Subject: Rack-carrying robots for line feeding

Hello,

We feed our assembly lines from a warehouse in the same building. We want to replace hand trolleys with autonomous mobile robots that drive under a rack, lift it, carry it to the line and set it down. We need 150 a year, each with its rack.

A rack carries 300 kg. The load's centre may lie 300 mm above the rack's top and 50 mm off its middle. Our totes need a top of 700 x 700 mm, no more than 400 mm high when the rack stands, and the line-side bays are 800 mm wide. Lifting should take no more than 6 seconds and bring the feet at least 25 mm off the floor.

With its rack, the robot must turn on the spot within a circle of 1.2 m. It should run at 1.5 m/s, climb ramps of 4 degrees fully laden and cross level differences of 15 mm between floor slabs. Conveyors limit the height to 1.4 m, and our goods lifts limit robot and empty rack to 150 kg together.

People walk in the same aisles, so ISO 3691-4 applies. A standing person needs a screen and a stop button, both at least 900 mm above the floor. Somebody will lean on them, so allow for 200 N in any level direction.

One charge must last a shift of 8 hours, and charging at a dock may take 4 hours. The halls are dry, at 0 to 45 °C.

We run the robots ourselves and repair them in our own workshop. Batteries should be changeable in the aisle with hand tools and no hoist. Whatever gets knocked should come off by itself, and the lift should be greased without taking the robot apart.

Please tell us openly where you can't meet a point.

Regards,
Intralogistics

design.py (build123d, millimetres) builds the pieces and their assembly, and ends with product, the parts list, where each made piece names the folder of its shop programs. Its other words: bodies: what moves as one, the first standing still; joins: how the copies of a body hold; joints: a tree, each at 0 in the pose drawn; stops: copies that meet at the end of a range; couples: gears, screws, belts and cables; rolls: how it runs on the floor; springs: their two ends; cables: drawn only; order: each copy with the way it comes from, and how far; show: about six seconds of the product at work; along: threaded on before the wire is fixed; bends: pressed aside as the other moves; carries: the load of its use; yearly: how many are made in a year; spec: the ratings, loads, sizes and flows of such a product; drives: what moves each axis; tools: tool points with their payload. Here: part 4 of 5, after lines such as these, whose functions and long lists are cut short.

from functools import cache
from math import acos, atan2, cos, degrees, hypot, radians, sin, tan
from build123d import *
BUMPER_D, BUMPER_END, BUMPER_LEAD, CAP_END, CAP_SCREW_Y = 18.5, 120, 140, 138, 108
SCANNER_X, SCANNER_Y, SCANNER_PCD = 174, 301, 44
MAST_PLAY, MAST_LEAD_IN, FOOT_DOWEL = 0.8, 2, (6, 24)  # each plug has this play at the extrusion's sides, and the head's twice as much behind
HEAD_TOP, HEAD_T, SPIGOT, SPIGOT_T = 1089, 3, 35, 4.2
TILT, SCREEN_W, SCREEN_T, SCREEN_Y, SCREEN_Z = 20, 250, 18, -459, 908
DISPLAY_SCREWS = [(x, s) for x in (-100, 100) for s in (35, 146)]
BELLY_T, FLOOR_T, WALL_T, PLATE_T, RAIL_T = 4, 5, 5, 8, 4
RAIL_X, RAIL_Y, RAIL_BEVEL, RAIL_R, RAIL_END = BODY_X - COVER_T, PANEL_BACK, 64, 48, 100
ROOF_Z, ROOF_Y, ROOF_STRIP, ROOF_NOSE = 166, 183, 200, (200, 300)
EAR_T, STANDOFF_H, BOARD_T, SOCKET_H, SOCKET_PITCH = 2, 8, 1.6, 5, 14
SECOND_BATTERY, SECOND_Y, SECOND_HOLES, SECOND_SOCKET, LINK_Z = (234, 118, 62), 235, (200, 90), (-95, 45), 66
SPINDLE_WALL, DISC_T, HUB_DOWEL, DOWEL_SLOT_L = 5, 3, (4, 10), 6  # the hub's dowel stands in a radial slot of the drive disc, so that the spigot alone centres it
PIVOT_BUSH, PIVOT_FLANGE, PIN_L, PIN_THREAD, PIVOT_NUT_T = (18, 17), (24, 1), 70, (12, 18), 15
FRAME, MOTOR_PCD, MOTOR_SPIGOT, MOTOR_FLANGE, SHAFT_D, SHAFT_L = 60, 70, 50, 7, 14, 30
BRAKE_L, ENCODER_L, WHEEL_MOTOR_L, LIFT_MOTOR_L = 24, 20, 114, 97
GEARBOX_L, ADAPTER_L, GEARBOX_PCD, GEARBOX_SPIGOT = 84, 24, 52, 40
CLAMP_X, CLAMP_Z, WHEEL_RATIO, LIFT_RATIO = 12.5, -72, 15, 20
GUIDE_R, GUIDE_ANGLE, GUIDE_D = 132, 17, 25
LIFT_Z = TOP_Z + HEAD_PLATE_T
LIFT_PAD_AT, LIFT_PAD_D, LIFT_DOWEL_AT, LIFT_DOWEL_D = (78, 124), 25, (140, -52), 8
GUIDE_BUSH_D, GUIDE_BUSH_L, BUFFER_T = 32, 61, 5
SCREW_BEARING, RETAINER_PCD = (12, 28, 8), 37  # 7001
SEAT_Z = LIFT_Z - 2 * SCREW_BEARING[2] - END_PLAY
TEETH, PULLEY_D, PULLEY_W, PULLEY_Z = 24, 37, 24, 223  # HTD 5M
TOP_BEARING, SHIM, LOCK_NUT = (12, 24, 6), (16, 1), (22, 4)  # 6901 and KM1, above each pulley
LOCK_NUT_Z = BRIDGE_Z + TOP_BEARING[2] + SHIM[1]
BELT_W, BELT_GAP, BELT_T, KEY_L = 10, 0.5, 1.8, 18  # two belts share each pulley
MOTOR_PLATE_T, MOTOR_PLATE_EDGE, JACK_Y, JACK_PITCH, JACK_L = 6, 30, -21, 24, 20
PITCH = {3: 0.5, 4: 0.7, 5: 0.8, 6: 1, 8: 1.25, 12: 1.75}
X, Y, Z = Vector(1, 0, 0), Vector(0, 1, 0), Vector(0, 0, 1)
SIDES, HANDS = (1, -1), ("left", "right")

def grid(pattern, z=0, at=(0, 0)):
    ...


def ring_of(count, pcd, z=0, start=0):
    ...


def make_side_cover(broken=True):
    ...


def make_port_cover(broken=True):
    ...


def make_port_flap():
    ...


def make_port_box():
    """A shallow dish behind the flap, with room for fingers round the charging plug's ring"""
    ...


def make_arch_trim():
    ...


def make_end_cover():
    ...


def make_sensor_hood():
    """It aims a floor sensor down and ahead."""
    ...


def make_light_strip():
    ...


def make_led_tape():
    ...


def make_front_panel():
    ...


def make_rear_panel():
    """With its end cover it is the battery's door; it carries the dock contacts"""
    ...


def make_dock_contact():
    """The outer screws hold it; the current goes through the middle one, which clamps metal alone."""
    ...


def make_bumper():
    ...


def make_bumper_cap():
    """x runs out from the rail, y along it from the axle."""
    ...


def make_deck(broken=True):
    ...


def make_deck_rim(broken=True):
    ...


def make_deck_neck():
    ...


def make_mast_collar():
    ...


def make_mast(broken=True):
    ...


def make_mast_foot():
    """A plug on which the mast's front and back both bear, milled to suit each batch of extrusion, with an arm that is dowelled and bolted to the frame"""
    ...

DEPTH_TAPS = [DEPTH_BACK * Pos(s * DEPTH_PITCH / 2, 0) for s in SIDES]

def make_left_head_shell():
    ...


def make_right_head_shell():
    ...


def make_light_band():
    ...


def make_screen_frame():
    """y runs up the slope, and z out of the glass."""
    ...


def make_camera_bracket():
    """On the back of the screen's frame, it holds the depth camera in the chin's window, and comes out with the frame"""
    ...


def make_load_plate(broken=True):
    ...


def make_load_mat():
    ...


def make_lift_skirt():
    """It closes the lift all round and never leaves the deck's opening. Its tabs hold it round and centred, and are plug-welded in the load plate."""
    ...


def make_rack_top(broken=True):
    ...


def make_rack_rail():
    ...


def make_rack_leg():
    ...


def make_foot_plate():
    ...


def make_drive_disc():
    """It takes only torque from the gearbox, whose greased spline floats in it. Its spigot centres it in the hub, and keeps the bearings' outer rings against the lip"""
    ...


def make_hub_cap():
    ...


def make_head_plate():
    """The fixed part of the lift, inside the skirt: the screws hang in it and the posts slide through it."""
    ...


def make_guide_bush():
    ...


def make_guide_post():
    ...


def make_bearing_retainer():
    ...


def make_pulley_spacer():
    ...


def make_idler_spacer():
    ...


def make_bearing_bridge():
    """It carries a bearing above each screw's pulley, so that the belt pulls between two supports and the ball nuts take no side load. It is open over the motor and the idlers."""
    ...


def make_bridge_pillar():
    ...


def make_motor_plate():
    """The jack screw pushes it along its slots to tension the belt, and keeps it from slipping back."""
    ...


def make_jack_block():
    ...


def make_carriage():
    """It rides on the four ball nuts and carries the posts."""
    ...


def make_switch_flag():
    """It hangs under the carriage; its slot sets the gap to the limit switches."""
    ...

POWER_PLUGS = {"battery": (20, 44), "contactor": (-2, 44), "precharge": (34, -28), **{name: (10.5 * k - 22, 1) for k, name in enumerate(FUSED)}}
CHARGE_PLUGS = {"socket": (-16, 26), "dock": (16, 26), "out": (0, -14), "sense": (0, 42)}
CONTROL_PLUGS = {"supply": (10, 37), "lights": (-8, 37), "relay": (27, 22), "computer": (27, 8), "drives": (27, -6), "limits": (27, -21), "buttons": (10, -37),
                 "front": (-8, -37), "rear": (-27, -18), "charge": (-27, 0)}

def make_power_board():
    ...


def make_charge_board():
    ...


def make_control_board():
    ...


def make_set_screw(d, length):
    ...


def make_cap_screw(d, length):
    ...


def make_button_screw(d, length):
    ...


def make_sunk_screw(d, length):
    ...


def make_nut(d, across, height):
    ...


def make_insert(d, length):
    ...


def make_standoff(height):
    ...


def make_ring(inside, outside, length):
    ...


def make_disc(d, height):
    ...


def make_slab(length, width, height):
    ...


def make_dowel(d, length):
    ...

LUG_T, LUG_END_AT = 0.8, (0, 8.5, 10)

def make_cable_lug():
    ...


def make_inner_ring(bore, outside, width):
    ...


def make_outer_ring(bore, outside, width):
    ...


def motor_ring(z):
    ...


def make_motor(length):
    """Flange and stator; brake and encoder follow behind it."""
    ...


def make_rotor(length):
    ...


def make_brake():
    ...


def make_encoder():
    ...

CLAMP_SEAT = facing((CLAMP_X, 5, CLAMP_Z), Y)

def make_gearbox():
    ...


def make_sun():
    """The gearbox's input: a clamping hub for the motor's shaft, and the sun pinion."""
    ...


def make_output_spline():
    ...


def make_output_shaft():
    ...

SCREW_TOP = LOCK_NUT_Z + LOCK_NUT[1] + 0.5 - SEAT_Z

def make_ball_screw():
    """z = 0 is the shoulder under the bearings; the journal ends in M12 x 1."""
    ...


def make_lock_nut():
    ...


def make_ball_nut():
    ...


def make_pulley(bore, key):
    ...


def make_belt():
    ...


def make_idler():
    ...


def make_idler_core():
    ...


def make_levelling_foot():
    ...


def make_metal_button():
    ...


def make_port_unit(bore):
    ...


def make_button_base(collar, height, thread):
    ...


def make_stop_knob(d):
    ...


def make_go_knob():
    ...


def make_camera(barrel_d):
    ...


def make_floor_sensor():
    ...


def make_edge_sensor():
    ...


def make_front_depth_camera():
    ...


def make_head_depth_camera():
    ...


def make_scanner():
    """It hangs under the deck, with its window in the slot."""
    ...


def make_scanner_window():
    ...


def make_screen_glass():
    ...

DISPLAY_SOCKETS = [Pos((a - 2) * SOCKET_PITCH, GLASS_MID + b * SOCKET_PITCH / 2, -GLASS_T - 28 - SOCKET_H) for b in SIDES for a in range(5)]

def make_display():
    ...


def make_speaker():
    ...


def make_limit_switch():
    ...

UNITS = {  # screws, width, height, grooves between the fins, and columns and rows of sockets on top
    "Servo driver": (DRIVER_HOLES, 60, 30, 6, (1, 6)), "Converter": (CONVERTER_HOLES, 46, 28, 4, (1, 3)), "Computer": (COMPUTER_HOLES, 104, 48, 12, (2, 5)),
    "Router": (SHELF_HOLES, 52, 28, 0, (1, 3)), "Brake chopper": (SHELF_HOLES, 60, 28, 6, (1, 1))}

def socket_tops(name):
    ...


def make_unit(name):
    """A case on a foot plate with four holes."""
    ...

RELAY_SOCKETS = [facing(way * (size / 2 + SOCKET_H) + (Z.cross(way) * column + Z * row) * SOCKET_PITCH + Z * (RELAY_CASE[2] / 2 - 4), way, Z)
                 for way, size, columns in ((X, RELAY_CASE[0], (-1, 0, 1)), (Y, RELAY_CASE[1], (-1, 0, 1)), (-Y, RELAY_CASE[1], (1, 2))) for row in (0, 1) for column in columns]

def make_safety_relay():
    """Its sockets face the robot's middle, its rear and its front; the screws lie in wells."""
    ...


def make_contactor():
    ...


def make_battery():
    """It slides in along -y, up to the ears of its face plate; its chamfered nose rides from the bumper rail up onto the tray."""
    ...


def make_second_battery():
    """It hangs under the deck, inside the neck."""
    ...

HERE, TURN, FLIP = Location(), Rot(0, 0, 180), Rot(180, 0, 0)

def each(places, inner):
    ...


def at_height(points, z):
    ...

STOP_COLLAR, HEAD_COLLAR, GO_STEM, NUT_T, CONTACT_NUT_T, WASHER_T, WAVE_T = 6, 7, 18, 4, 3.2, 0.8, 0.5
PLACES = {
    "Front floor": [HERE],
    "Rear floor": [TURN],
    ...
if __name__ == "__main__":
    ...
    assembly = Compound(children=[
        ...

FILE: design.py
        *[at * make_dowel(*HUB_DOWEL) for at in PLACES["Hub dowel"]],  # Hub dowel
        *[at * make_drive_disc() for at in PLACES["Drive disc"]],  # Drive disc
        *[at * make_hub_cap() for at in PLACES["Hub cap"]],  # Hub cap
        *[at * make_cap_screw(4, 16) for at in PLACES["Hub cap screw"]],  # Hub cap screw
        *[at * make_gearbox() for at in PLACES["Wheel gearbox"]],  # Wheel gearbox
        *[at * make_sun() for at in PLACES["Wheel gearbox sun"]],  # Wheel gearbox sun
        *[at * make_cap_screw(4, 12) for at in PLACES["Wheel clamp screw"]],  # Wheel clamp screw
        *[at * make_output_spline() for at in PLACES["Wheel gearbox output"]],  # Wheel gearbox output
        *[at * make_motor(WHEEL_MOTOR_L) for at in PLACES["Wheel motor"]],  # Wheel motor
        *[at * make_rotor(WHEEL_MOTOR_L) for at in PLACES["Wheel rotor"]],  # Wheel rotor
        *[at * make_brake() for at in PLACES["Wheel brake"]],  # Wheel brake
        *[at * make_encoder() for at in PLACES["Wheel encoder"]],  # Wheel encoder
        *[at * make_cap_screw(5, 16) for at in PLACES["Wheel motor screw"]],  # Wheel motor screw
        *[at * make_gearbox() for at in PLACES["Lift gearbox"]],  # Lift gearbox
        *[at * make_sun() for at in PLACES["Lift gearbox sun"]],  # Lift gearbox sun
        *[at * make_cap_screw(4, 12) for at in PLACES["Lift clamp screw"]],  # Lift clamp screw
        *[at * make_output_shaft() for at in PLACES["Lift gearbox output"]],  # Lift gearbox output
        *[at * make_motor(LIFT_MOTOR_L) for at in PLACES["Lift motor"]],  # Lift motor
        *[at * make_rotor(LIFT_MOTOR_L) for at in PLACES["Lift rotor"]],  # Lift rotor
        *[at * make_brake() for at in PLACES["Lift brake"]],  # Lift brake
        *[at * make_encoder() for at in PLACES["Lift encoder"]],  # Lift encoder
        *[at * make_cap_screw(5, 16) for at in PLACES["Lift motor screw"]],  # Lift motor screw
        *[at * make_head_plate() for at in PLACES["Head plate"]],  # Head plate
        *[at * make_cap_screw(8, 35) for at in PLACES["Head plate bolt"]],  # Head plate bolt
        *[at * make_dowel(LIFT_DOWEL_D, LIFT_Z - ROOF_Z) for at in PLACES["Lift dowel"]],  # Lift dowel
        *[at * make_guide_bush() for at in PLACES["Guide bush"]],  # Guide bush
        *[at * make_guide_post() for at in PLACES["Guide post"]],  # Guide post
        *[at * make_ring(GUIDE_D + 0.5, 36, BUFFER_T) for at in PLACES["Upper buffer"]],  # Upper buffer
        *[at * make_ring(GUIDE_D + 0.5, 36, BUFFER_T) for at in PLACES["Lower buffer"]],  # Lower buffer
        *[at * make_cap_screw(8, 25) for at in PLACES["Post bolt"]],  # Post bolt
        *[at * make_carriage() for at in PLACES["Carriage"]],  # Carriage
        *[at * make_switch_flag() for at in PLACES["Switch flag"]],  # Switch flag
        *[at * make_button_screw(6, 16) for at in PLACES["Flag screw"]],  # Flag screw
        *[at * make_ball_screw() for at in PLACES["Ball screw"]],  # Ball screw
        *[at * make_ball_nut() for at in PLACES["Ball nut"]],  # Ball nut
        *[at * make_cap_screw(5, 20) for at in PLACES["Ball nut screw"]],  # Ball nut screw
        *[at * make_inner_ring(*SCREW_BEARING) for at in PLACES["Screw bearing inner"]],  # Screw bearing inner
        *[at * make_outer_ring(*SCREW_BEARING) for at in PLACES["Screw bearing outer"]],  # Screw bearing outer
        *[at * make_bearing_retainer() for at in PLACES["Bearing retainer"]],  # Bearing retainer
        *[at * make_button_screw(4, 10) for at in PLACES["Retainer screw"]],  # Retainer screw
        *[at * make_pulley_spacer() for at in PLACES["Pulley spacer"]],  # Pulley spacer
        *[at * make_slab(4, 4, KEY_L) for at in PLACES["Screw key"]],  # Screw key
        *[at * make_pulley(SCREW_BEARING[0], 4) for at in PLACES["Screw pulley"]],  # Screw pulley
        *[at * make_bridge_pillar() for at in PLACES["Bridge pillar"]],  # Bridge pillar
        *[at * make_bearing_bridge() for at in PLACES["Bearing bridge"]],  # Bearing bridge
        *[at * make_button_screw(8, 55) for at in PLACES["Bridge screw"]],  # Bridge screw
        *[at * make_inner_ring(*TOP_BEARING) for at in PLACES["Top bearing inner"]],  # Top bearing inner
        *[at * make_outer_ring(*TOP_BEARING) for at in PLACES["Top bearing outer"]],  # Top bearing outer
        *[at * make_ring(TOP_BEARING[0] + 0.1, *SHIM) for at in PLACES["Lower shim"]],  # Lower shim
        *[at * make_ring(TOP_BEARING[0] + 0.1, *SHIM) for at in PLACES["Upper shim"]],  # Upper shim
        *[at * make_lock_nut() for at in PLACES["Pulley nut"]],  # Pulley nut
        *[at * make_motor_plate() for at in PLACES["Motor plate"]],  # Motor plate
        *[at * make_button_screw(6, 16) for at in PLACES["Motor plate bolt"]],  # Motor plate bolt
        *[at * make_jack_block() for at in PLACES["Jack block"]],  # Jack block
        *[at * make_button_screw(6, 20) for at in PLACES["Jack block bolt"]],  # Jack block bolt
        *[at * make_set_screw(4, JACK_L) for at in PLACES["Jack screw with thread lock"]],  # Jack screw with thread lock
        *[at * make_sunk_screw(5, 16) for at in PLACES["Lift gearbox screw"]],  # Lift gearbox screw
        *[at * make_slab(5, 5, KEY_L) for at in PLACES["Drive key"]],  # Drive key
        *[at * make_pulley(SHAFT_D, 5) for at in PLACES["Drive pulley"]],  # Drive pulley
        *[at * make_ring(5.5, 18, 2) for at in PLACES["Pulley washer"]],  # Pulley washer
        *[at * make_button_screw(5, 10) for at in PLACES["Pulley screw"]],  # Pulley screw
        *[at * make_idler_spacer() for at in PLACES["Idler spacer"]],  # Idler spacer
        *[at * make_idler_core() for at in PLACES["Idler core"]],  # Idler core
        *[at * make_idler() for at in PLACES["Idler"]],  # Idler
        *[at * make_cap_screw(8, 50) for at in PLACES["Idler bolt"]],  # Idler bolt
        *[at * make_belt() for at in PLACES["Belt"]],  # Belt
        *[at * make_limit_switch() for at in PLACES["Limit switch"]],  # Limit switch
        *[at * make_cap_screw(3, 10) for at in PLACES["Switch screw"]],  # Switch screw
        *[at * make_load_plate() for at in PLACES["Load plate"]],  # Load plate
        *[at * make_lift_skirt() for at in PLACES["Lift skirt"]],  # Lift skirt
        *[at * make_button_screw(8, 20) for at in PLACES["Load plate screw"]],  # Load plate screw
        *[at * make_load_mat() for at in PLACES["Load mat"]],  # Load mat
        *[at * make_unit("Servo driver") for at in PLACES["Servo driver"]],  # Servo driver
        *[at * make_unit("Converter") for at in PLACES["Converter"]],  # Converter
        *[at * make_unit("Computer") for at in PLACES["Computer"]],  # Computer
        *[at * make_unit("Router") for at in PLACES["Router"]],  # Router
        *[at * make_safety_relay() for at in PLACES["Safety relay"]],  # Safety relay
        *[at * make_unit("Brake chopper") for at in PLACES["Brake chopper"]],  # Brake chopper
        *[at * make_contactor() for at in PLACES["Contactor"]],  # Contactor
        *[at * make_button_screw(4, 6) for at in PLACES["Driver screw with thread lock"]],  # Driver screw with thread lock
        *[at * make_cap_screw(4, 8) for at in PLACES["Unit screw with thread lock"]],  # Unit screw with thread lock
        *[at * make_standoff(STANDOFF_H) for at in PLACES["Standoff"]],  # Standoff
        *[at * make_power_board() for at in PLACES["Power board"]],  # Power board
        *[at * make_charge_board() for at in PLACES["Charge board"]],  # Charge board
        *[at * make_control_board() for at in PLACES["Control board"]],  # Control board
        *[at * make_button_screw(4, 8) for at in PLACES["Board screw"]],  # Board screw
        *[at * make_battery() for at in PLACES["Battery"]],  # Battery
        *[at * make_button_screw(5, 8) for at in PLACES["Battery screw with thread lock"]],  # Battery screw with thread lock
        *[at * make_second_battery() for at in PLACES["Second battery"]],  # Second battery
        *[at * make_sunk_screw(4, 12) for at in PLACES["Second battery screw with thread lock"]],  # Second battery screw with thread lock
        *[at * make_deck() for at in PLACES["Deck"]],  # Deck
        *[at * make_deck_rim() for at in PLACES["Deck rim"]],  # Deck rim
        *[at * make_deck_neck() for at in PLACES["Deck neck"]],  # Deck neck
        *[at * make_mast_collar() for at in PLACES["Mast collar"]],  # Mast collar
        *[at * make_sunk_screw(4, 12) for at in PLACES["Deck screw"]],  # Deck screw
        *[at * make_scanner() for at in PLACES["Laser scanner"]],  # Laser scanner
        *[at * make_scanner_window() for at in PLACES["Scanner window"]],  # Scanner window
        *[at * make_sunk_screw(3, 10) for at in PLACES["Scanner screw"]],  # Scanner screw
        *[at * make_mast_foot() for at in PLACES["Mast foot"]],  # Mast foot
        *[at * make_cap_screw(8, 30) for at in PLACES["Foot bolt"]],  # Foot bolt
        *[at * make_dowel(*FOOT_DOWEL) for at in PLACES["Foot dowel"]],  # Foot dowel
        *[at * make_mast() for at in PLACES["Mast"]],  # Mast
        *[at * make_button_screw(6, 16) for at in PLACES["Mast bolt with thread lock"]],  # Mast bolt with thread lock
        *[at * make_button_screw(5, 16) for at in PLACES["Mast screw with thread lock"]],  # Mast screw with thread lock
        *[at * make_button_screw(4, 8) for at in PLACES["Head screw"]],  # Head screw
        *[at * make_insert(4, 4) for at in PLACES["Head insert"]],  # Head insert
        *[at * make_left_head_shell() for at in PLACES["Left head shell"]],  # Left head shell
        *[at * make_right_head_shell() for at in PLACES["Right head shell"]],  # Right head shell
        *[at * make_screen_frame() for at in PLACES["Screen frame"]],  # Screen frame
        *[at * make_insert(4, 4) for at in PLACES["Frame insert"]],  # Frame insert
        *[at * make_button_screw(4, 8) for at in PLACES["Frame screw"]],  # Frame screw
        *[at * make_screen_glass() for at in PLACES["Screen glass"]],  # Screen glass
        *[at * make_display() for at in PLACES["Display"]],  # Display
        *[at * make_button_screw(3, 8) for at in PLACES["Display screw"]],  # Display screw
        *[at * make_light_band() for at in PLACES["Light band"]],  # Light band
        *[at * make_slab(100, 8, 1.2) for at in PLACES["Band LED tape"]],  # Band LED tape
        *[at * make_button_base(21, HEAD_COLLAR, 16) for at in PLACES["Head stop button"]],  # Head stop button
        *[at * make_stop_knob(29) for at in PLACES["Head stop knob"]],  # Head stop knob
        *[at * make_button_base(21, GO_STEM, 16) for at in PLACES["Go button"]],  # Go button
        *[at * make_go_knob() for at in PLACES["Go knob"]],  # Go knob
        *[at * make_camera(16) for at in PLACES["Top camera"]],  # Top camera
        *[at * make_camera(16) for at in PLACES["Mast camera"]],  # Mast camera
        *[at * make_metal_button() for at in PLACES["Side button"]],  # Side button
        *[at * make_metal_button() for at in PLACES["Panel button"]],  # Panel button
        *[at * make_ring(16, 19.5, NUT_T) for at in PLACES["Head nut"]],  # Head nut
        *[at * make_ring(16, 19.5, NUT_T) for at in PLACES["Mast camera nut"]],  # Mast camera nut
        *[at * make_ring(16, 19.5, NUT_T) for at in PLACES["Port nut"]],  # Port nut
        *[at * make_ring(16, 19.5, NUT_T) for at in PLACES["Button nut"]],  # Button nut
        *[at * make_head_depth_camera() for at in PLACES["Head depth camera"]],  # Head depth camera
        *[at * make_camera_bracket() for at in PLACES["Camera bracket"]],  # Camera bracket
        *[at * make_button_screw(3, 6) for at in PLACES["Head camera screw"]],  # Head camera screw
        *[at * make_button_screw(3, 6) for at in PLACES["Bracket screw"]],  # Bracket screw
        *[at * make_insert(3, 4) for at in PLACES["Front camera insert"]],  # Front camera insert
        *[at * make_insert(3, 4) for at in PLACES["Panel insert"]],  # Panel insert
        *[at * make_button_screw(3, 6) for at in PLACES["Front camera screw"]],  # Front camera screw
        *[at * make_speaker() for at in PLACES["Speaker"]],  # Speaker
        *[at * make_slab(60, 14, 0.8) for at in PLACES["Antenna"]],  # Antenna
        *[at * make_port_cover() for at in PLACES["Port cover"]],  # Port cover
        *[at * make_side_cover() for at in PLACES["Side cover"]],  # Side cover
        *[at * make_arch_trim() for at in PLACES["Arch trim"]],  # Arch trim
        *[at * make_sunk_screw(3, 10) for at in PLACES["Trim screw"]],  # Trim screw
        *[at * make_button_screw(4, 8) for at in PLACES["Side cover screw with thread lock"]],  # Side cover screw with thread lock
        *[at * make_port_box() for at in PLACES["Port box"]],  # Port box
        *[at * make_port_flap() for at in PLACES["Port flap"]],  # Port flap
        *[at * make_disc(6, 3) for at in PLACES["Flap magnet"]],  # Flap magnet
        *[at * make_port_unit(4) for at in PLACES["Main switch"]],  # Main switch
        *[at * make_port_unit(13) for at in PLACES["Charging socket"]],  # Charging socket
        *[at * make_end_cover() for at in PLACES["End cover"]],  # End cover
        *[at * make_button_screw(4, 8) for at in PLACES["End cover screw"]],  # End cover screw
        *[at * make_front_panel() for at in PLACES["Front panel"]],  # Front panel
        *[at * make_rear_panel() for at in PLACES["Rear panel"]],  # Rear panel
        *[at * make_sunk_screw(3, 8) for at in PLACES["Panel top screw"]],  # Panel top screw
        *[at * make_button_screw(4, 8) for at in PLACES["Panel low screw"]],  # Panel low screw
        *[at * make_light_strip() for at in PLACES["Light strip"]],  # Light strip
        *[at * make_led_tape() for at in PLACES["LED tape"]],  # LED tape
        *[at * make_sensor_hood() for at in PLACES["Sensor hood"]],  # Sensor hood
        *[at * make_floor_sensor() for at in PLACES["Floor sensor"]],  # Floor sensor
        *[at * make_edge_sensor() for at in PLACES["Edge sensor"]],  # Edge sensor
        *[at * make_button_base(40, STOP_COLLAR, 22) for at in PLACES["Front stop button"]],  # Front stop button
        *[at * make_stop_knob(29) for at in PLACES["Front stop knob"]],  # Front stop knob
        *[at * make_ring(22, 28, NUT_T) for at in PLACES["Stop nut"]],  # Stop nut
        *[at * make_camera(12) for at in PLACES["Panel camera"]],  # Panel camera
        *[at * make_ring(12, 16, NUT_T) for at in PLACES["Panel camera nut"]],  # Panel camera nut
        *[at * make_front_depth_camera() for at in PLACES["Front depth camera"]],  # Front depth camera
        *[at * make_dock_contact() for at in PLACES["Dock contact"]],  # Dock contact
        *[at * make_sunk_screw(4, 16) for at in PLACES["Contact screw"]],  # Contact screw
        *[at * make_ring(4.3, 9, WASHER_T) for at in PLACES["Contact washer"]],  # Contact washer
        *[at * make_nut(4, 7, CONTACT_NUT_T) for at in PLACES["Contact nut"]],  # Contact nut
        *[at * make_nut(4, 7, CONTACT_NUT_T) for at in PLACES["Lug nut"]],  # Lug nut
        *[at * make_cable_lug() for at in PLACES["Cable lug"]],  # Cable lug
        *[at * make_ring(4.3, 9, WAVE_T) for at in PLACES["Lug washer"]],  # Lug washer
        *[at * make_bumper() for at in PLACES["Bumper"]],  # Bumper
        *[at * make_bumper_cap() for at in PLACES["Bumper cap"]],  # Bumper cap
        *[at * make_button_screw(4, 10) for at in PLACES["Bumper cap screw"]],  # Bumper cap screw
        *[at * make_rack_top() for at in PLACES["Rack top"]],  # Rack top
        *[at * make_rack_rail() for at in PLACES["Rack rail"]],  # Rack rail
        *[at * make_rack_leg() for at in PLACES["Rack leg"]],  # Rack leg
        *[at * make_foot_plate() for at in PLACES["Foot plate"]],  # Foot plate
        *[at * make_levelling_foot() for at in PLACES["Levelling foot"]],  # Levelling foot
        *[at * make_nut(12, 18, 10.8) for at in PLACES["Foot nut"]],  # Foot nut
    ])


# What each piece is

STEEL, STRONG, TURNED, SHAFTING, BRONZE = "mild steel S235", "structural steel S355", "free-cutting steel 11SMnPb30", "hardened shaft steel", "phosphor bronze"
ALUMINIUM, SHEET_ALUMINIUM, NYLON, MOULDED = "aluminium 6061-T6", "aluminium 5052-H32", "PA12", "PC-ABS"
ORANGE, GREY, BLACK, ZINC = "#f5701e paint", "#3a3a3c paint", "#1a1a1a paint", "zinc steel"
CYAN, RED, YELLOW, LENS = "#10e8f0 plastic", "#e02828 plastic", "#f0c830 plastic", "#0c0c0e gloss plastic"
CASTER = "twin-wheel swivel caster 100, 126 high, 200 kg, with sealed ball bearings"
WHEEL_MOTOR_NAME = "servo motor 48 V 400 W, 1.27 N m, 3000 rpm (4000 at most), with two-channel safety encoder and power-off brake 2 N m"
LIFT_MOTOR_NAME = "servo motor 48 V 200 W, 0.64 N m, 3000 rpm, with 17-bit encoder and power-off brake 1.5 N m"

WHEEL_GEARBOX_NAME = f"planetary gearbox {WHEEL_RATIO}:1, size 60, with splined shaft ISO 14 and lip seal"  # the spline is its maker's option, to order
LIFT_GEARBOX_NAME = f"planetary gearbox {LIFT_RATIO}:1, size 60, with keyed shaft and lip seal"
BALL_SCREW = "ball screw SFU1605, 16 x 5, with flanged nut, wipers and machined end"
SCANNER = "laser scanner for navigation and obstacles 24 V 4 W, 270 degrees, 30 m, with Ethernet, field-select inputs and two field outputs, on leads with M12 plugs"
IDLER = "smooth belt idler 40 x 24 on two ball bearings, bore 8"
DISPLAY = "touch display 10.1 inch with its computer, 24 V 8 W"
HEAD_STOP, FRONT_STOP_NAME = (f"emergency stop button {d} mm, two break contacts, 24 V" for d in (16, 22))
GO_BUTTON = "lit mushroom push button 16 mm, 24 V"


def made(folder, material, finish, **more):
    return {"folder": folder, "material": material, "finish": finish, **more}


def standard(name, finish="blackened steel"):
    return {"bought": name, "finish": finish}


def bought(name, finish, material, grams, threads=()):
    return {"bought": name, "finish": finish, "material": material, "grams": grams, **({"threads": threads} if threads else {})}


def threaded(d, pitch, z0, z1, male=True):
    return [{"male": male, "d": d, "pitch": pitch, "from": [0, 0, z0], "to": [0, 0, z1]}]


def tapped(places, d, depth):
    return [{"male": False, "d": d, "pitch": PITCH[d], "from": at.position, "to": (at * Pos(0, 0, -depth)).position} for at in places]


def panel_nut(d, pitch):
    return bought(f"slotted panel nut M{d} x {pitch}, for a tube key", "chrome", "brass", 4, threaded(d, pitch, 0, NUT_T, male=False))


GEARBOX_THREADS = tapped(ring_of(4, GEARBOX_PCD, 0, 45), 5, 12) + tapped(each(motor_ring(-GEARBOX_L), [FLIP]), 5, 12)

PIECES = {
    "Front floor": made("front_floor", STEEL, BLACK),
    "Rear floor": made("rear_floor", STEEL, BLACK),
    "Front bulkhead": made("front_bulkhead", STEEL, BLACK),
    "Rear bulkhead": made("rear_bulkhead", STEEL, BLACK),
    "Side wall": made("side_wall", STEEL, BLACK),
    "Pivot cheek": made("pivot_cheek", STEEL, BLACK),
    "Pivot nut": made("pivot_nut", STEEL, BLACK),
    "Partition": made("partition", STEEL, BLACK),
    "Top plate": made("top_plate", STEEL, BLACK),
    "Lift pad": made("lift_pad", STEEL, BLACK),
    "Caster plate": made("caster_plate", STEEL, BLACK),
    "Mast wall": made("mast_wall", STEEL, BLACK),
    "Mast seat": made("mast_seat", STEEL, BLACK),
    "Nut bar": made("nut_bar", STEEL, BLACK),
    "Battery wall": made("battery_wall", STEEL, BLACK),
    "Tray": made("tray", STEEL, BLACK),
    "Bumper rail": made("bumper_rail", STEEL, BLACK),
    "Deck post": made("deck_post", STEEL, BLACK),
    "Short deck post": made("short_deck_post", STEEL, BLACK),
    "Belly plate": made("belly_plate", SHEET_ALUMINIUM, "black anodised aluminium"),
    "Belly screw with thread lock": standard("ISO10642 M5x10"),
    "Grommet": bought("open grommet for a hole of 25 in a wall of 5", "black rubber", "rubber EPDM", 2),
    "Roof grommet": bought("open grommet for a hole of 25 in a wall of 8", "black rubber", "rubber EPDM", 3),
    "Neck grommet": bought("open grommet for a hole of 25 in a wall of 2", "black rubber", "rubber EPDM", 2),
    "Side duct": bought("self-adhesive cable duct 30 x 15 with lid, 240 long", "#808080 plastic", "PVC", 28),
    "Cross duct": bought("self-adhesive cable duct 20 x 15 with lid, 70 long", "#808080 plastic", "PVC", 7),
    "Cable saddle": bought("self-adhesive cable saddle with latch, 30 x 15 inside", "white plastic", "PA6", 2),
    "Mast saddle": bought("self-adhesive cable saddle with latch, 30 x 15 inside", "white plastic", "PA6", 2),
    "Caster top": bought(CASTER, "zinc steel", "steel", 400),
    "Caster fork": bought(CASTER, "zinc steel", "steel", 480),
    "Caster wheel": bought(CASTER, "#1c1c1c plastic", "polyurethane", 450),
    "Caster bolt with thread lock": standard("ISO4762 M8x12"),
    "Rocker web": made("rocker_web", STRONG, BLACK),
    "Rocker plate": made("rocker_plate", STRONG, BLACK),
    "Pivot tube": made("pivot_tube", STEEL, BLACK),
    "Pivot bush": bought("PTFE-lined flanged steel bush 16 x 18 x 17, ISO 3547", "steel", "steel", 8),
    "Pivot pin with thread lock": bought("shoulder screw ISO 7379 16 x 70, M12, class 12.9", "blackened steel", "steel", 160, threaded(PIN_THREAD[0], PITCH[12], -PIN_L, -PIN_L - PIN_THREAD[1])),
    "Rocker buffer": bought("polyurethane buffer 20 x 8, 90 Shore A, with stud M6 x 8", "black rubber", "rubber", 9, threaded(6, PITCH[6], 0, PLATE_T)),
    "Spring peg": made("spring_peg", STEEL, BLACK),
    "Spring lug": made("spring_lug", STRONG, BLACK),
    "Spring screw": standard("ISO4026 M12x50"),
    "Spring nut": standard("ISO4035 M12", ZINC),
    "Spring seat": made("spring_seat", TURNED, ZINC),
    "Rocker spring": made("rocker_spring", "spring steel", BLACK),
    "Spindle": made("spindle", "steel C45", "blackened steel"),
    "Spindle bolt": standard("ISO4762 M5x16"),
    "Wheel bearing inner": bought("sealed ball bearing 6914-2RS C3, 70 x 100 x 16", "steel", "steel", 140),
    "Wheel bearing outer": bought("sealed ball bearing 6914-2RS C3, 70 x 100 x 16", "steel", "steel", 200),
    "Spindle washer": made("spindle_washer", STEEL, ZINC),
    "Wheel gearbox screw": standard("ISO7380 M5x16"),
    "Hub": made("hub", ALUMINIUM, "aluminium"),
    "Tyre": made("tyre", "TPU", "#1c1c1c plastic"),
    "Hub dowel": standard("ISO2338 4x10", "steel"),
    "Drive disc": made("drive_disc", "steel C45", "blackened steel"),
    "Hub cap": made("hub_cap", ALUMINIUM, GREY),
    "Hub cap screw": standard("ISO4762 M4x16"),
    "Wheel gearbox": bought(WHEEL_GEARBOX_NAME, "aluminium", "steel", 650, GEARBOX_THREADS),
    "Wheel gearbox sun": bought(WHEEL_GEARBOX_NAME, "steel", "steel", 100, tapped([CLAMP_SEAT * Pos(0, 0, -5.5)], 4, 12)),
    "Wheel clamp screw": standard("ISO4762 M4x12"),
    "Wheel gearbox output": bought(WHEEL_GEARBOX_NAME, "steel", "steel", 450),
    "Wheel motor": bought(WHEEL_MOTOR_NAME, BLACK, "steel", 750),
    "Wheel rotor": bought(WHEEL_MOTOR_NAME, "steel", "steel", 300),
    "Wheel brake": bought(WHEEL_MOTOR_NAME, "aluminium", "steel", 300),
    "Wheel encoder": bought(WHEEL_MOTOR_NAME, "#b02020 plastic", "aluminium", 100),
    "Wheel motor screw": standard("ISO4762 M5x16"),
    "Lift gearbox": bought(LIFT_GEARBOX_NAME, "aluminium", "steel", 650, GEARBOX_THREADS),
    "Lift gearbox sun": bought(LIFT_GEARBOX_NAME, "steel", "steel", 100, tapped([CLAMP_SEAT * Pos(0, 0, -5.5)], 4, 12)),
    "Lift clamp screw": standard("ISO4762 M4x12"),
    "Lift gearbox output": bought(LIFT_GEARBOX_NAME, "steel", "steel", 450, tapped([Pos(0, 0, PULLEY_Z + PULLEY_W - LIFT_Z)], 5, 12)),
    "Lift motor": bought(LIFT_MOTOR_NAME, BLACK, "steel", 520),
    "Lift rotor": bought(LIFT_MOTOR_NAME, "steel", "steel", 220),
    "Lift brake": bought(LIFT_MOTOR_NAME, "aluminium", "steel", 300),
    "Lift encoder": bought(LIFT_MOTOR_NAME, "#b02020 plastic", "aluminium", 100),
    "Lift motor screw": standard("ISO4762 M5x16"),
    "Head plate": made("head_plate", ALUMINIUM, "black anodised aluminium"),
    "Head plate bolt": standard("ISO4762 M8x35"),
    "Lift dowel": standard("ISO2338 8x50", "steel"),
    "Guide bush": made("guide_bush", BRONZE, "bronze"),
    "Guide post": made("guide_post", SHAFTING, "steel"),
    "Upper buffer": bought("self-adhesive polyurethane buffer ring 25.5 x 36 x 5", "black rubber", "rubber", 2),
    "Lower buffer": bought("self-adhesive polyurethane buffer ring 25.5 x 36 x 5", "black rubber", "rubber", 2),
    "Post bolt": standard("ISO4762 M8x25"),
    "Carriage": made("carriage", STEEL, ZINC),
    "Switch flag": made("switch_flag", STEEL, ZINC),
    "Flag screw": standard("ISO7380 M6x16"),
    "Ball screw": bought(BALL_SCREW, "steel", "steel", 240, threaded(12, 1, LOCK_NUT_Z - SHIM[1] - SEAT_Z, SCREW_TOP)),
    "Ball nut": bought(BALL_SCREW, "steel", "steel", 190),
    "Ball nut screw": standard("ISO4762 M5x20"),
    "Screw bearing inner": bought("angular-contact ball bearing 7001-2RS, 12 x 28 x 8, paired", "steel", "steel", 8),
    "Screw bearing outer": bought("angular-contact ball bearing 7001-2RS, 12 x 28 x 8, paired", "steel", "steel", 14),
    "Bearing retainer": made("bearing_retainer", STEEL, ZINC),
    "Retainer screw": standard("ISO7380 M4x10"),
    "Pulley spacer": made("pulley_spacer", TURNED, "blackened steel"),
    "Screw key": bought("parallel key DIN 6885 B 4 x 4 x 18", "steel", "steel", 2),
    "Screw pulley": bought("timing pulley HTD 5M, 24 teeth, for a belt of 20, bore 12 with keyway", "aluminium", "aluminium", 60),
    "Bridge pillar": made("bridge_pillar", TURNED, "blackened steel"),
    "Bearing bridge": made("bearing_bridge", ALUMINIUM, "black anodised aluminium"),
    "Bridge screw": standard("ISO7380 M8x55"),
    "Top bearing inner": bought("sealed ball bearing 6901-2RS, 12 x 24 x 6", "steel", "steel", 4),
    "Top bearing outer": bought("sealed ball bearing 6901-2RS, 12 x 24 x 6", "steel", "steel", 7),
    "Lower shim": bought("shim ring 12 x 16 x 1", "steel", "steel", 0.7),
    "Upper shim": bought("shim ring 12 x 16 x 1", "steel", "steel", 0.7),
    "Pulley nut": bought("slotted lock nut KM1, M12 x 1, 22 x 4, with thread lock", "blackened steel", "steel", 7, threaded(12, 1, 0, LOCK_NUT[1], male=False)),
    "Motor plate": made("motor_plate", STEEL, ZINC),
    "Motor plate bolt": standard("ISO7380 M6x16"),
    "Jack block": made("jack_block", STEEL, ZINC),
    "Jack block bolt": standard("ISO7380 M6x20"),
    "Jack screw with thread lock": standard("ISO4026 M4x20"),
    "Lift gearbox screw": standard("ISO10642 M5x16"),
    "Drive key": bought("parallel key DIN 6885 B 5 x 5 x 18", "steel", "steel", 3),
    "Drive pulley": bought("timing pulley HTD 5M, 24 teeth, for a belt of 20, bore 14 with keyway", "aluminium", "aluminium", 57),
    "Pulley washer": bought("large washer DIN 440 M5", "zinc steel", "steel", 4),
    "Pulley screw": standard("ISO7380 M5x10"),
    "Idler spacer": made("idler_spacer", TURNED, "blackened steel"),
    "Idler core": bought(IDLER, "steel", "steel", 28),
    "Idler": bought(IDLER, "aluminium", "aluminium", 64),
    "Idler bolt": standard("ISO4762 M8x50"),
    "Belt": bought("toothed belt HTD 5M, 5 mm pitch, 10 wide, 1050 long", "black rubber", "rubber CR", 38),
    "Limit switch": bought("inductive limit switch 24 V, range 4, block 28 x 14 x 10", "#d8b020 plastic", "PBT", 12),
    "Switch screw": standard("ISO4762 M3x10"),
    "Load plate": made("load_plate", STEEL, GREY),
    "Lift skirt": made("lift_skirt", STEEL, GREY),
    "Load plate screw": standard("ISO7380 M8x20"),
    "Load mat": made("load_mat", "rubber EPDM", "#262626 rubber"),
    "Servo driver": bought("servo driver 48 V, 15 A, 40 A peak, CANopen, with quick-stop input, safe torque off, and a brake output on a supply of its own", "black anodised aluminium", "aluminium", 380),
    "Converter": bought("DC converter 48 V to 24 V, 120 W", "aluminium", "aluminium", 260),
    "Computer": bought("fanless navigation computer 24 V 25 W with inertial sensor", "black anodised aluminium", "aluminium", 1100),
    "Router": bought("4G, Wi-Fi and LoRa router with network switch, 24 V 5 W, external antennas", "#30507a paint", "aluminium", 240),
    "Safety relay": bought("programmable two-channel safety relay 24 V 5 W, with speed monitor for two encoders, inputs for edges, scanners and contactor feedback, and timed outputs and contacts", "#e0c020 plastic", "PA6", 480),
    "Brake chopper": bought("brake chopper for 48 V, on at 57 V, with resistor 2.5 ohm 60 W", "black anodised aluminium", "aluminium", 260),
    "Contactor": bought("DC contactor 48 V 100 A with feedback contact, coil 24 V with suppressor", "black plastic", "PA6", 250),
    "Driver screw with thread lock": standard("ISO7380 M4x6"),
    "Unit screw with thread lock": standard("ISO4762 M4x8"),
    "Standoff": bought("hexagon standoff M4 x 8, male and female", "brass", "brass", 3, threaded(4, 0.7, 0, -6) + tapped([Pos(0, 0, STANDOFF_H)], 4, 7)),
    "Power board": made("power_board", "FR4", "green"),
    "Charge board": made("charge_board", "FR4", "green"),
    "Control board": made("control_board", "FR4", "green"),
    "Board screw": standard("ISO7380 M4x8"),
    "Battery": bought("lithium battery 48 V 25 Ah with management board on CAN, protection, thermistor, 60 A fuse and a port for a second pack", "#30507a paint", "steel", 7200),
    "Battery screw with thread lock": standard("ISO7380 M5x8"),
    "Second battery": bought("lithium battery 48 V 10 Ah for parallel use, with management board, protection, thermistor and 25 A fuse", "#30507a paint", "steel", 3300, tapped(grid(SECOND_HOLES), 4, 10)),
    "Second battery screw with thread lock": standard("ISO10642 M4x12"),
    "Deck": made("deck", STEEL, GREY),
    "Deck rim": made("deck_rim", STEEL, GREY),
    "Deck neck": made("deck_neck", STEEL, GREY),
    "Mast collar": made("mast_collar", STEEL, GREY),
    "Deck screw": standard("ISO10642 M4x12"),
    "Laser scanner": bought(SCANNER, "black plastic", "aluminium", 160, tapped(ring_of(3, SCANNER_PCD, 0, 90), 3, 8)),
    "Scanner window": bought(SCANNER, "#101010 gloss plastic", "PC", 30),
    "Scanner screw": standard("ISO10642 M3x10"),
    "Mast foot": made("mast_foot", ALUMINIUM, "black anodised aluminium"),
    "Foot bolt": standard("ISO4762 M8x30"),
    "Foot dowel": standard("ISO2338 6x24", "steel"),
    "Mast": made("mast", "aluminium 6063-T6", GREY),
    "Mast bolt with thread lock": standard("ISO7380 M6x16"),
    "Mast screw with thread lock": standard("ISO7380 M5x16"),
    "Head screw": standard("ISO7380 M4x8"),
    "Head insert": standard("INSERT M4x4", "brass"),
    "Left head shell": made("left_head_shell", MOULDED, GREY),
    "Right head shell": made("right_head_shell", MOULDED, GREY),
    "Screen frame": made("screen_frame", MOULDED, GREY),
    "Frame insert": standard("INSERT M4x4", "brass"),
    "Frame screw": standard("ISO7380 M4x8"),
    "Screen glass": bought(DISPLAY, "#0c0c0e gloss plastic", "glass", 210),
    "Display": bought(DISPLAY, "zinc steel", "aluminium", 480, tapped(each(at_height(DISPLAY_SCREWS, HEAD_T - SCREEN_T), [FLIP]), 3, 7)),
    "Display screw": standard("ISO7380 M3x8"),
    "Light band": made("light_band", "resin", CYAN),
    "Band LED tape": bought("self-adhesive LED tape 24 V 1 W, 8 x 100", "white plastic", "polyimide", 2),
    "Head stop button": bought(HEAD_STOP, YELLOW, "PA6", 16, threaded(16, 1, 0, -14)),
    "Head stop knob": bought(HEAD_STOP, RED, "PA6", 6),
    "Go button": bought(GO_BUTTON, "chrome", "brass", 35, threaded(16, 1, 0, -14)),
    "Go knob": bought(GO_BUTTON, "#10c8a8 plastic", "PC", 8),
    "Top camera": bought("upward mapping camera, USB, 5 V 1 W, barrel M16 x 1", LENS, "aluminium", 14, threaded(16, 1, -1, -14)),
    "Mast camera": bought("camera, USB, 5 V 1 W, barrel M16 x 1", LENS, "aluminium", 14, threaded(16, 1, -1, -14)),
    "Side button": bought("push button 16 mm, 24 V, stainless", "stainless steel", "stainless steel", 16, threaded(16, 1, 0, -14)),
    "Panel button": bought("push button 16 mm, 24 V, stainless", "stainless steel", "stainless steel", 16, threaded(16, 1, 0, -14)),
    "Head nut": panel_nut(16, 1),
    "Mast camera nut": panel_nut(16, 1),
    "Port nut": panel_nut(16, 1),
    "Button nut": panel_nut(16, 1),
    "Head depth camera": bought("depth camera 91 x 62 degrees, USB, 5 V 2 W", LENS, "aluminium", 55, tapped(DEPTH_TAPS, 3, 6)),
    "Camera bracket": made("camera_bracket", "steel DC01", ZINC),
    "Head camera screw": standard("ISO7380 M3x6"),
    "Bracket screw": standard("ISO7380 M3x6"),
    "Front camera insert": standard("INSERT M3x4", "brass"),
    "Panel insert": standard("INSERT M3x4", "brass"),
    "Front camera screw": standard("ISO7380 M3x6"),
    "Speaker": bought("speaker 40 mm, 4 ohm 3 W, with adhesive gasket", "black plastic", "steel", 30),
    "Antenna": bought("self-adhesive antenna for 4G and Wi-Fi, 60 x 14", "black plastic", "polyimide", 2),
    "Port cover": made("port_cover", SHEET_ALUMINIUM, ORANGE),
    "Side cover": made("side_cover", SHEET_ALUMINIUM, ORANGE),
    "Arch trim": made("arch_trim", NYLON, GREY),
    "Trim screw": standard("ISO10642 M3x10"),
    "Side cover screw with thread lock": standard("ISO7380 M4x8"),
    "Port box": made("port_box", NYLON, "black plastic"),
    "Port flap": made("port_flap", STEEL, ORANGE),
    "Flap magnet": standard("MAGNET 6x3", "steel"),
    "Main switch": bought("main key switch 16 mm, 48 V 1 A, for the battery's enable line", "chrome", "brass", 20, threaded(16, 1, 0, -14)),
    "Charging socket": bought("charging socket GX16, 2 poles, 60 V 10 A", "chrome", "brass", 14, threaded(16, 1, 0, -14)),
    "End cover": made("end_cover", MOULDED, ORANGE),
    "End cover screw": standard("ISO7380 M4x8"),
    "Front panel": made("front_panel", MOULDED, GREY),
    "Rear panel": made("rear_panel", MOULDED, GREY),
    "Panel top screw": standard("ISO10642 M3x8"),
    "Panel low screw": standard("ISO7380 M4x8"),
    "Light strip": made("light_strip", "acrylic", CYAN),
    "LED tape": bought("self-adhesive LED tape 24 V 4 W, 8 x 400", "white plastic", "polyimide", 6),
    "Sensor hood": made("sensor_hood", "resin", GREY),
    "Floor sensor": bought("infrared floor sensor 5 V with serial bus, 6 x 5", LENS, "PC", 0.5),
    "Edge sensor": bought("time-of-flight distance sensor 5 V with serial bus, 16 x 11", LENS, "PC", 2),
    "Front stop button": bought(FRONT_STOP_NAME, YELLOW, "PA6", 35, threaded(22, 1.5, 0, -14)),
    "Front stop knob": bought(FRONT_STOP_NAME, RED, "PA6", 6),
    "Stop nut": panel_nut(22, 1.5),
    "Panel camera": bought("camera, USB, 5 V 1 W, barrel M12 x 1", LENS, "aluminium", 9, threaded(12, 1, -1, -14)),
    "Panel camera nut": panel_nut(12, 1),
    "Front depth camera": bought("depth camera 117 x 91 degrees, USB, 5 V 2 W", LENS, "aluminium", 75),
    "Dock contact": made("dock_contact", "copper", "nickel"),
    "Contact screw": standard("ISO10642 M4x16", "brass"),
    "Contact washer": standard("ISO7089 M4", "stainless steel"),
    "Contact nut": standard("ISO4032 M4", "brass"),
    "Lug washer": standard("DIN137 M4", "stainless steel"),
    "Lug nut": standard("ISO4032 M4", "brass"),
    "Cable lug": bought("ring lug M4 for 2.5 mm2, angled 90 degrees", "nickel", "copper", 1.5),
    "Bumper": bought("hollow safety edge 25 x 18.5 with switch strip, self-adhesive, 874 long on its back", "#222222 rubber", "rubber EPDM", 260),
    "Bumper cap": made("bumper_cap", NYLON, GREY),
    "Bumper cap screw": standard("ISO7380 M4x10"),
    "Rack top": made("rack_top", "steel DC01", GREY),
    "Rack rail": made("rack_rail", STEEL, GREY),
    "Rack leg": made("rack_leg", STEEL, GREY),
    "Foot plate": made("foot_plate", STEEL, GREY, threads=tapped([Pos(0, 0, PLATE_T)], 12, PLATE_T)),
    "Levelling foot": bought("levelling foot 60 with stem M12 x 50", "#262626 plastic", "PA6", 130, threaded(12, 1.75, 36, 85)),
    "Foot nut": standard("ISO4032 M12"),
}

# Cables

BEND = 3.3  # a bend's radius, in diameters
TAP = Vector(0, 6, -SOCKET_H / 2)  # the side port of an encoder's plug
SUPPLY, PLUS, MOTOR, DATA, SIGNAL, SAFETY = "black rubber", "#c02020 rubber", "#e87818 rubber", "#2860b0 rubber", "#808080 rubber", "#e0c020 rubber"


def socket(unit, number, copy=0):
    return (PLACES[unit][copy] * (socket_tops(unit) if unit in UNITS else {"Display": DISPLAY_SOCKETS, "Safety relay": RELAY_SOCKETS}[unit])[number]).position


def power(plug, pole=(0, 0)):
    return lead("Power board", 0, *(Vector(POWER_PLUGS[plug]) + Vector(*pole, BOARD_T + 10)))


def charge(plug, pole=(0, 0)):
    return lead("Charge board", 0, *(Vector(CHARGE_PLUGS[plug]) + Vector(*pole, BOARD_T + 10)))


def control(plug, pole=(0, 0)):
    return lead("Control board", 0, *(Vector(CONTROL_PLUGS[plug]) + Vector(*pole, BOARD_T + 7)))


def lead(piece, copy=0, x=0, y=0, z=0):
    """The point on a piece where its lead leaves it."""
    return (PLACES[piece][copy] * Pos(x, y, z)).position


def cable(d, finish, *corners):
    """Straight runs from corner to corner, joined by bends."""
    corners = [Vector(corner) for corner in corners]
    ways = [(b - a).normalized() for a, b in zip(corners, corners[1:])]
    points = [(corners[0], ways[0])]
    for corner, before, after in zip(corners[1:], ways, ways[1:]):
        half = radians(before.get_angle(after)) / 2
        reach, inward = BEND * d * tan(half), (after - before).normalized() * BEND * d * (1 / cos(half) - 1)
        points += [(corner - before * reach, before), (corner + inward, (before + after).normalized()), (corner + after * reach, after)][::1 if half > 0.5 else 2]
    points = [point for point, last in zip(points, [None] + points) if not last or (point[0] - last[0]).length > 2 and (point[0] - corners[-1]).length > 2]
    return {"d": d, "finish": finish, "through": [["frame", at, way] for at, way in points + [(corners[-1], ways[-1])]]}


def rocking_cable(d, finish, k, start, number):
    """From a socket of a wheel's motor, in a free bow that follows the rocker, to its driver."""
    end, r = socket("Servo driver", number, k), 3.5 * d
    return {"d": d, "finish": finish, "through": [[f"{HANDS[k]} rocker", start, Y], ["frame", end + (Z - Y) * r, Y], ["frame", end, -Z]]}


# Battery rail, 48 V from the battery, 60 A fuse: 2 x 6 mm2 to the power board. The second pack is in parallel with it, on 2 x 2.5 mm2 with its enable and data cores. The main switch closes the battery's enable line.
# Charging, 54.6 V 10 A: dock contacts (1.5 mm2) and socket (2 x 1 mm2) each through an ideal diode of their own on the charge board, so that neither is live from the other or from the battery; fused 15 A on the power board.
# Motor rail, 48 V through the contactor on 6 mm2, 18 A rated and 55 A peak: wheel drivers on 2 x 2.5 mm2, fused 15 A each; lift driver on 2 x 1 mm2, fused 7.5 A; brake chopper on 2 x 1 mm2, fused 15 A, for the 490 J of a laden stop.
# Before the contactor closes, the safety relay holds the power board's precharge relay in for 0.6 s, five time constants of its 47 ohm on the rail's 2400 uF.
# 24 V, 5 A from the converter: the computer, which passes it on to router, scanners and display, and the control board, which feeds the lights, the drivers' logic and the safety relay. The brakes' 0.9 A come only through that relay's two contacts in series.
# 5 V, 1 A from the control board for floor and edge sensors, on one serial bus at each end; 5 V from the computers' USB for cameras.
# Each motor and its brake: one thin-wall cable (3 x 1.5 + 2 x 0.35 mm2; lift 3 x 1) to its driver's motor and brake outputs. Each encoder: one shielded cable to the same driver.
# CAN from the control board: lift, right and left driver, battery. Limit switches, reset button and the two inlets' sense lines, which bar driving while a charger is on: the control board's inputs.
# Speaker, light band and head buttons: the display's computer. There is no fan.
# Both stop buttons, both bumpers, both scanners' fields, the brake release button and both wheels' encoders, tapped at the drivers' plugs: two channels each into the safety relay.
# By the wheels' speed and direction it selects the scanners' fields, through their leads: always as wide as the rack, with its legs cut out, and 1.5 m long at full speed.
# Under 0.3 m/s, which it watches, it mutes them for the way under a rack or onto the dock; bumpers and stop buttons stay live.
# Every trip is a stop of category 1 (SS1): the drivers ramp down at 1 m/s2, in 1.35 m at most, into battery and chopper. At rest, or at once if the speed lags the ramp, the relay drops safe torque off,
# the contactor and the brakes' supply, so that the brakes only hold; each start tests them against the motors. It resets only if the contactor's feedback contact has closed, and frees the brakes for pushing only while their button is held.
# The looms lie in ducts and saddles, outside the lift's sweep, and are tied to the frame every 100. Each lead to a panel, the port, the deck, the belly plate or the mast has a plug and a loop to spare; ties, plugs and loops are left out
CABLES = [
    # Motors, brakes and encoders
    rocking_cable(7, MOTOR, 0, lead("Wheel motor", x=FRAME / 2 + 10, z=-59), 4),
    rocking_cable(7, MOTOR, 1, lead("Wheel motor", 1, x=FRAME / 2 + 10, z=-59), 1),
    rocking_cable(5, DATA, 0, lead("Wheel encoder", x=FRAME / 2 + 10, z=10), 5),
    rocking_cable(5, DATA, 1, lead("Wheel encoder", 1, x=FRAME / 2 + 10, z=10), 0),
    cable(6, MOTOR, lead("Lift motor", x=FRAME / 2 + 10, z=-42), (0, -126, 90), (-12, -138, 90), (-32, -138, 90), (-54, -116, 90), socket("Servo driver", 1, 2)),
    cable(5, DATA, lead("Lift encoder", x=FRAME / 2 + 10, z=10), (0, -118, 45), (0, -136, 63), (-20, -136, 83), (-40, -116, 83), socket("Servo driver", 0, 2)),
    # 48 V: batteries, contactor, drivers, chopper and converter
    cable(8, SUPPLY, lead("Second battery", 0, *SECOND_SOCKET, -SECOND_BATTERY[2] - SOCKET_H), (-95, 280, 170), (-114, 280, 150), (-134, 300, 150), (-134, 344, 150), (-102, 344, 117),
          lead("Battery", x=-62, y=6, z=LINK_Z)),
    cable(5, PLUS, lead("Battery", x=-62, y=6, z=100), (-80, 344, 151), (-80, 314, 121), (-80, 192, 121), (-206, 192, 121), (-206, 154, 159), (-206, 110, 159), power("battery", (-3.6, 0))),
    cable(5, SUPPLY, lead("Battery", x=-62, y=6, z=107), (-70, 344, 158), (-122, 308, 142), (-212, 308, 142), (-212, 170, 142), (-212, 154, 158), (-212, 104, 158),
          power("battery", (3.6, 0))),
    cable(5, PLUS, power("contactor", (3.6, 0)), (-185, 125, 158), (-197, 125, 146), (-223, 125, 146), (-223, 145, 166), (-223, 181, 166), (-207, 197, 166), (-207, 251, 180),
          (-193, 265, 180), lead("Contactor", x=-4.5, y=11, z=44)),
    cable(5, PLUS, lead("Contactor", x=-4.5, y=-11, z=44), (-171, 244, 180), (-205, 210, 140), (-205, 182, 112), (-205, 156, 112), (-205, 156, 158), (-181, 132, 158),
          power("contactor", (-3.6, 0))),
    cable(7, SUPPLY, power("left"), (-197, 138, 115), (-197, 164, 61), (-179, 164, 43), (-159, 144, 43), (-139, 144, 63), (-119, 164, 63), (-99, 164, 43), (125, 164, 43), (125, 164, 93),
          (97, 136, 93), (97, 118, 75), socket("Servo driver", 1)),
    cable(7, SUPPLY, power("right"), (-187, 128, 115), (-207, 108, 115), (-207, 90, 65), (-171, 108, 47), (-137, 108, 47), (-137, 80, 75), (-117, 80, 95), (-97, 100, 95), (-97, 118, 77),
          socket("Servo driver", 4, 1)),
    cable(5, SUPPLY, power("lift"), (-181, 118, 116), (-195, 118, 102), (-209, 132, 102), (-209, 150, 102), (-179, 164, 118), (-179, 152, 158), (-179, 152, 184), (-179, -144, 184),
          (-131, -144, 184), (-131, -162, 112), (-97, -162, 82), (-97, -117, 82), socket("Servo driver", 4, 2)),
    cable(5, SUPPLY, power("chopper"), (-217, 149, 115), (-229, 149, 147), (-229, 163, 161), (-229, 189, 161), (-179, 189, 161), (-153, 189, 187), (-123, 219, 187),
          socket("Brake chopper", 0)),
    cable(5, SUPPLY, power("converter"), (-191, 108, 116), (-209, 90, 116), (-225, 90, 132), (-225, 106, 148), (-225, 146, 148), (-185, 146, 148), (-185, 146, 184), (-185, -153, 184),
          (-129, -153, 184), (-139, -165, 112), (-114, -165, 81), (62, -165, 81), (62, -117, 81), socket("Converter", 2)),
    # Charging, its sense line, and the main switch
    cable(3, PLUS, lead("Cable lug", 1, y=LUG_END_AT[1], z=LUG_END_AT[2]), (38, 342, 60), (108, 342, 60), (108, 342, 112), (108, 314, 140), (218, 204, 140), (218, 162, 140), (194, 162, 140),
          (178, 146, 140), charge("dock", (2.5, 0))),
    cable(3, SUPPLY, lead("Cable lug", y=LUG_END_AT[1], z=LUG_END_AT[2]), (-38, 354, 60), (-38, 342, 48), (98, 342, 48), (108, 342, 58), (108, 328, 72), (78, 328, 102), (78, 180, 102),
          (192, 180, 102), (192, 164, 118), (192, 154, 140), (178, 140, 140), charge("dock", (-2.5, 0))),
    cable(5, SUPPLY, lead("Charging socket", z=-18), (190, 153.5, 120), (190, 111, 140), charge("socket")),
    cable(5, SUPPLY, charge("out"), (191, 127, 100), (191, 127, 74), (171, 127, 54), (143, 155, 54), (129, 155, 40), (-137, 155, 40), (-137, 129, 40), (-137, 111, 58), (-163, 111, 58),
          (-177, 97, 58), (-191, 97, 72), (-191, 97, 116), power("charge")),
    cable(3, SIGNAL, charge("sense"), (179, 128, 156), (221, 170, 156), (221, 188, 156), (199, 188, 178), (199, 136, 178), (183, 120, 178), (183, -134, 178), (191, -142, 178),
          (191, -248, 178), (181, -258, 178), (171, -258, 188), (147, -258, 188), (147, -258, 208), (133, -244, 208), (123, -244, 198), control("charge")),
    cable(3, SIGNAL, lead("Main switch", z=-18), (79, 186, 120), (79, 322, 120), (79, 332, 130), (67, 344, 130), (-33, 344, 130), (-45, 344, 142), lead("Battery", x=-46, y=6, z=96)),
    # 24 V from the converter
    cable(5, SUPPLY, socket("Converter", 1), (76, -117, 80), (76, -151, 80), (132, -165, 122), (132, -165, 152), (132, -149, 168), (118, -149, 182), (62, -179, 196), (62, -205, 196),
          (62, -235, 122), (8, -235, 122), socket("Computer", 9)),
    cable(4, SUPPLY, socket("Converter", 0), (90, -117, 76), (90, -151, 76), (90, -165, 90), (124, -165, 124), (124, -165, 150), (124, -147, 168), (124, -163, 184), (86, -177, 208),
          (86, -207, 208), control("supply")),
    # CAN
    cable(4, SIGNAL, socket("Computer", 6), (7, -278, 118), (65, -278, 146), (65, -218, 206), (87, -218, 206), (115, -190, 206), control("computer")),
    cable(4, SIGNAL, control("drives"), (129, -191, 205), (129, -171, 205), (129, -145, 179), (129, -145, 167), (139, -165, 121), (81, -165, 63), (-53, -165, 63), (-69, -165, 79),
          (-69, -117, 79), socket("Servo driver", 2, 2)),
    cable(4, SIGNAL, socket("Servo driver", 3, 2), (-83, -117, 80), (-83, -146, 92), (-115, -160, 112), (-122, -143, 192), (-157, -137, 192),
          (-172, -137, 178), (-172, 132, 178), (-138, 132, 188), (-122, 148, 188), (-122, 164, 118), (-82, 118, 78), socket("Servo driver", 3, 1)),
    cable(4, SIGNAL, socket("Servo driver", 2, 1), (-69, 117, 78), (43, 143, 78), (69, 117, 78), socket("Servo driver", 3)),
    cable(4, SIGNAL, socket("Servo driver", 2), (83, 117, 78), (83, 165, 78), (133, 165, 128), (133, 149, 168), (121, 149, 180), (87, 183, 180), (75, 233, 142), (75, 345, 142),
          (-37, 345, 134), lead("Battery", x=-38, y=6, z=96)),
    # Stop circuit: buttons, bumpers, scanners, encoders, control board, contactor and precharge; quick stop, safe torque off and the brakes' supply, looped on from the right driver to the left
    cable(4, SAFETY, socket("Safety relay", 3), (-60, -217, 222), (-38, -217, 200), (6, -260, 200), (6, -260, 250), (6, -334, 250), (6, -334, 734),
          (-6, -334, 746), (-6, -334, 1034), (18, -358, 1034), (56, -357, 1034), lead("Head stop button", z=-36)),
    cable(4, SAFETY, socket("Safety relay", 4), (-60, -203, 222), (-40, -224, 229), (78, -224, 229), (78, -252, 229), (78, -306, 175), (78, -306, 127), (96, -324, 127),
          lead("Front stop button", z=-36)),
    cable(3, SAFETY, socket("Safety relay", 13), (-95, -250, 208), (-95, -280, 178), (-72, -302, 178), (-58, -302, 164), (-58, -334, 131), lead("Panel button", 1, z=-26)),
    cable(3, SAFETY, socket("Safety relay", 12), (-109, -256, 208), (-114, -250, 184), (-132, -242, 178), (-200, -242, 178), (-210, -242, 168), (-222, -230, 168),
          (-222, -120, 168), (-222, -120, 39), (-222, -140, 39), lead("Bumper", x=-RAIL_X, y=-BUMPER_LEAD, z=1)),
    cable(3, SAFETY, socket("Safety relay", 6), (-109, -136, 208), (-138, -136, 178), (-178, -136, 178), (-178, 120, 178), (-210, 152, 178), (-210, 190, 178),
          (-230, 190, 158), (-230, 166, 54), (-214, 166, 38), (-214, 140, 38), lead("Bumper", 1, x=RAIL_X, y=-BUMPER_LEAD, z=1)),
    cable(4, SAFETY, socket("Safety relay", 15), (-95, -266, 222), (-115, -249, 243), (-142, -249, 241), lead("Laser scanner", 1, x=7, y=27, z=-13)),
    cable(4, SAFETY, socket("Safety relay", 1), (-66, -203, 208), (-42, -188, 182), (52, -188, 182), (60, -188, 190), (72, -188, 190), (80, -180, 190), (188, -180, 190), (188, -136, 190),
          (188, -128, 182), (188, 196, 182), (174, 210, 182), (150, 210, 206), (148, 254, 242), lead("Laser scanner", x=-7, y=-27, z=-13)),
    cable(4, SAFETY, socket("Safety relay", 2), (-66, -189, 208), (-42, -182, 182), (56, -182, 182), (68, -180, 184), (172, -180, 184), (172, 144, 184), (130, 144, 184), (130, 144, 146),
          (130, 160, 130), (82, 160, 82), (62, 140, 82), (41, 140, 62), socket("Servo driver", 5) + TAP),
    cable(4, SAFETY, socket("Safety relay", 11), (-137, -146, 222), (-180, -146, 178), (-190, -136, 178), (-190, 110, 178), (-190, 122, 190), (-162, 150, 190), (-134, 150, 190),
          (-134, 150, 140), (-134, 164, 126), (-90, 164, 82), (-90, 144, 62), (-41, 144, 62), socket("Servo driver", 0, 1) + TAP),
    cable(4, SAFETY, socket("Safety relay", 0), (-66, -217, 208), (-42, -194, 182), (49, -194, 182), (49, -194, 214), (101, -191, 214), control("relay")),
    cable(3, SAFETY, socket("Safety relay", 10), (-123, -144, 222), (-142, -144, 202), (-156, -158, 202), (-180, -158, 178), (-194, -144, 178), (-194, 130, 178), (-194, 138, 186),
          (-194, 208, 186), (-194, 238, 156), (-182, 250, 156), lead("Contactor", x=-21, z=20)),
    cable(3, SAFETY, socket("Safety relay", 9), (-109, -150, 222), (-134, -150, 196), (-134, -164, 182), (-194, -164, 182), (-194, 120, 182), (-206, 132, 182), (-184, 154, 182),
          (-184, 154, 106), (-184, 114, 106), (-184, 93, 86), power("precharge")),
    cable(4, SAFETY, socket("Safety relay", 7), (-123, -147, 208), (-123, -161, 118), (-111, -150, 92), (-111, -117, 80), socket("Servo driver", 5, 2)),
    cable(4, SAFETY, socket("Safety relay", 8), (-137, -152, 208), (-148, -140, 208), (-172, -140, 184), (-172, 144, 184), (-126, 144, 184), (-126, 144, 146), (-126, 166, 124),
          (-126, 130, 88), (-111, 114, 88), socket("Servo driver", 5, 1) - 3 * Y),
    cable(4, SAFETY, socket("Servo driver", 5, 1) + 3 * Y, (-111, 120, 78), (-111, 140, 78), (-111, 157, 61), (-96, 157, 45.5), (96, 157, 45.5), (111, 157, 61), (111, 140, 78), (111, 117, 78),
          socket("Servo driver", 0)),
    # Computer and router
    cable(4, DATA, socket("Computer", 8), (7, -250, 118), (67, -202, 178), (77, -192, 178), (77, -168, 178), (172, -168, 178), (172, 134, 178), (110, 218, 188), socket("Router", 2)),
    cable(4, DATA, socket("Computer", 3), (-7, -250, 146), (-7, -294, 190), (-116, -294, 190), (-116, -250, 234), (-142, -250, 234), lead("Laser scanner", 1, x=7, y=27, z=-21)),
    cable(4, DATA, socket("Computer", 4), (-7, -236, 118), (65, -294, 178), (129, -294, 178), (177, -246, 178), (177, 134, 178), (177, 144, 188), (177, 186, 188), (157, 240, 168),
          (139, 258, 222), (151, 258, 234), lead("Laser scanner", x=-7, y=-27, z=-21)),
    cable(4, DATA, socket("Computer", 5), (7, -292, 118), (7, -312, 118), (7, -330, 100), (21, -344, 100), (21, -354, 90), lead("Front depth camera", x=20, y=12, z=-10)),
    cable(3, DATA, socket("Computer", 0), (-7, -292, 110), (-7, -318, 136), (-7, -332, 136), (1, -340, 136), lead("Panel camera", z=-20)),
    cable(6, DATA, socket("Computer", 7), (8, -263, 114), (0, -263, 166), (0, -263, 238), (0, -327, 238), (0, -327, 792), (32, -359, 792), (32, -359, 940), (0, -359, 972), (0, -392, 972),
          socket("Display", 7)),
    cable(2.5, SUPPLY, socket("Router", 0), (137, 218, 174), (137, 208, 184), (185, 160, 184), (185, 132, 184), (177, 124, 184), (177, -256, 184), (153, -256, 184), (119, -290, 184),
          (65, -290, 184), (-5, -290, 198), (-5, -262, 198), (-6, -262, 248), (-6, -330, 248), (-6, -330, 1012), (26, -330, 1012), (42, -346, 1012), (54, -334, 1012),
          lead("Antenna", x=-25, z=0.8)),
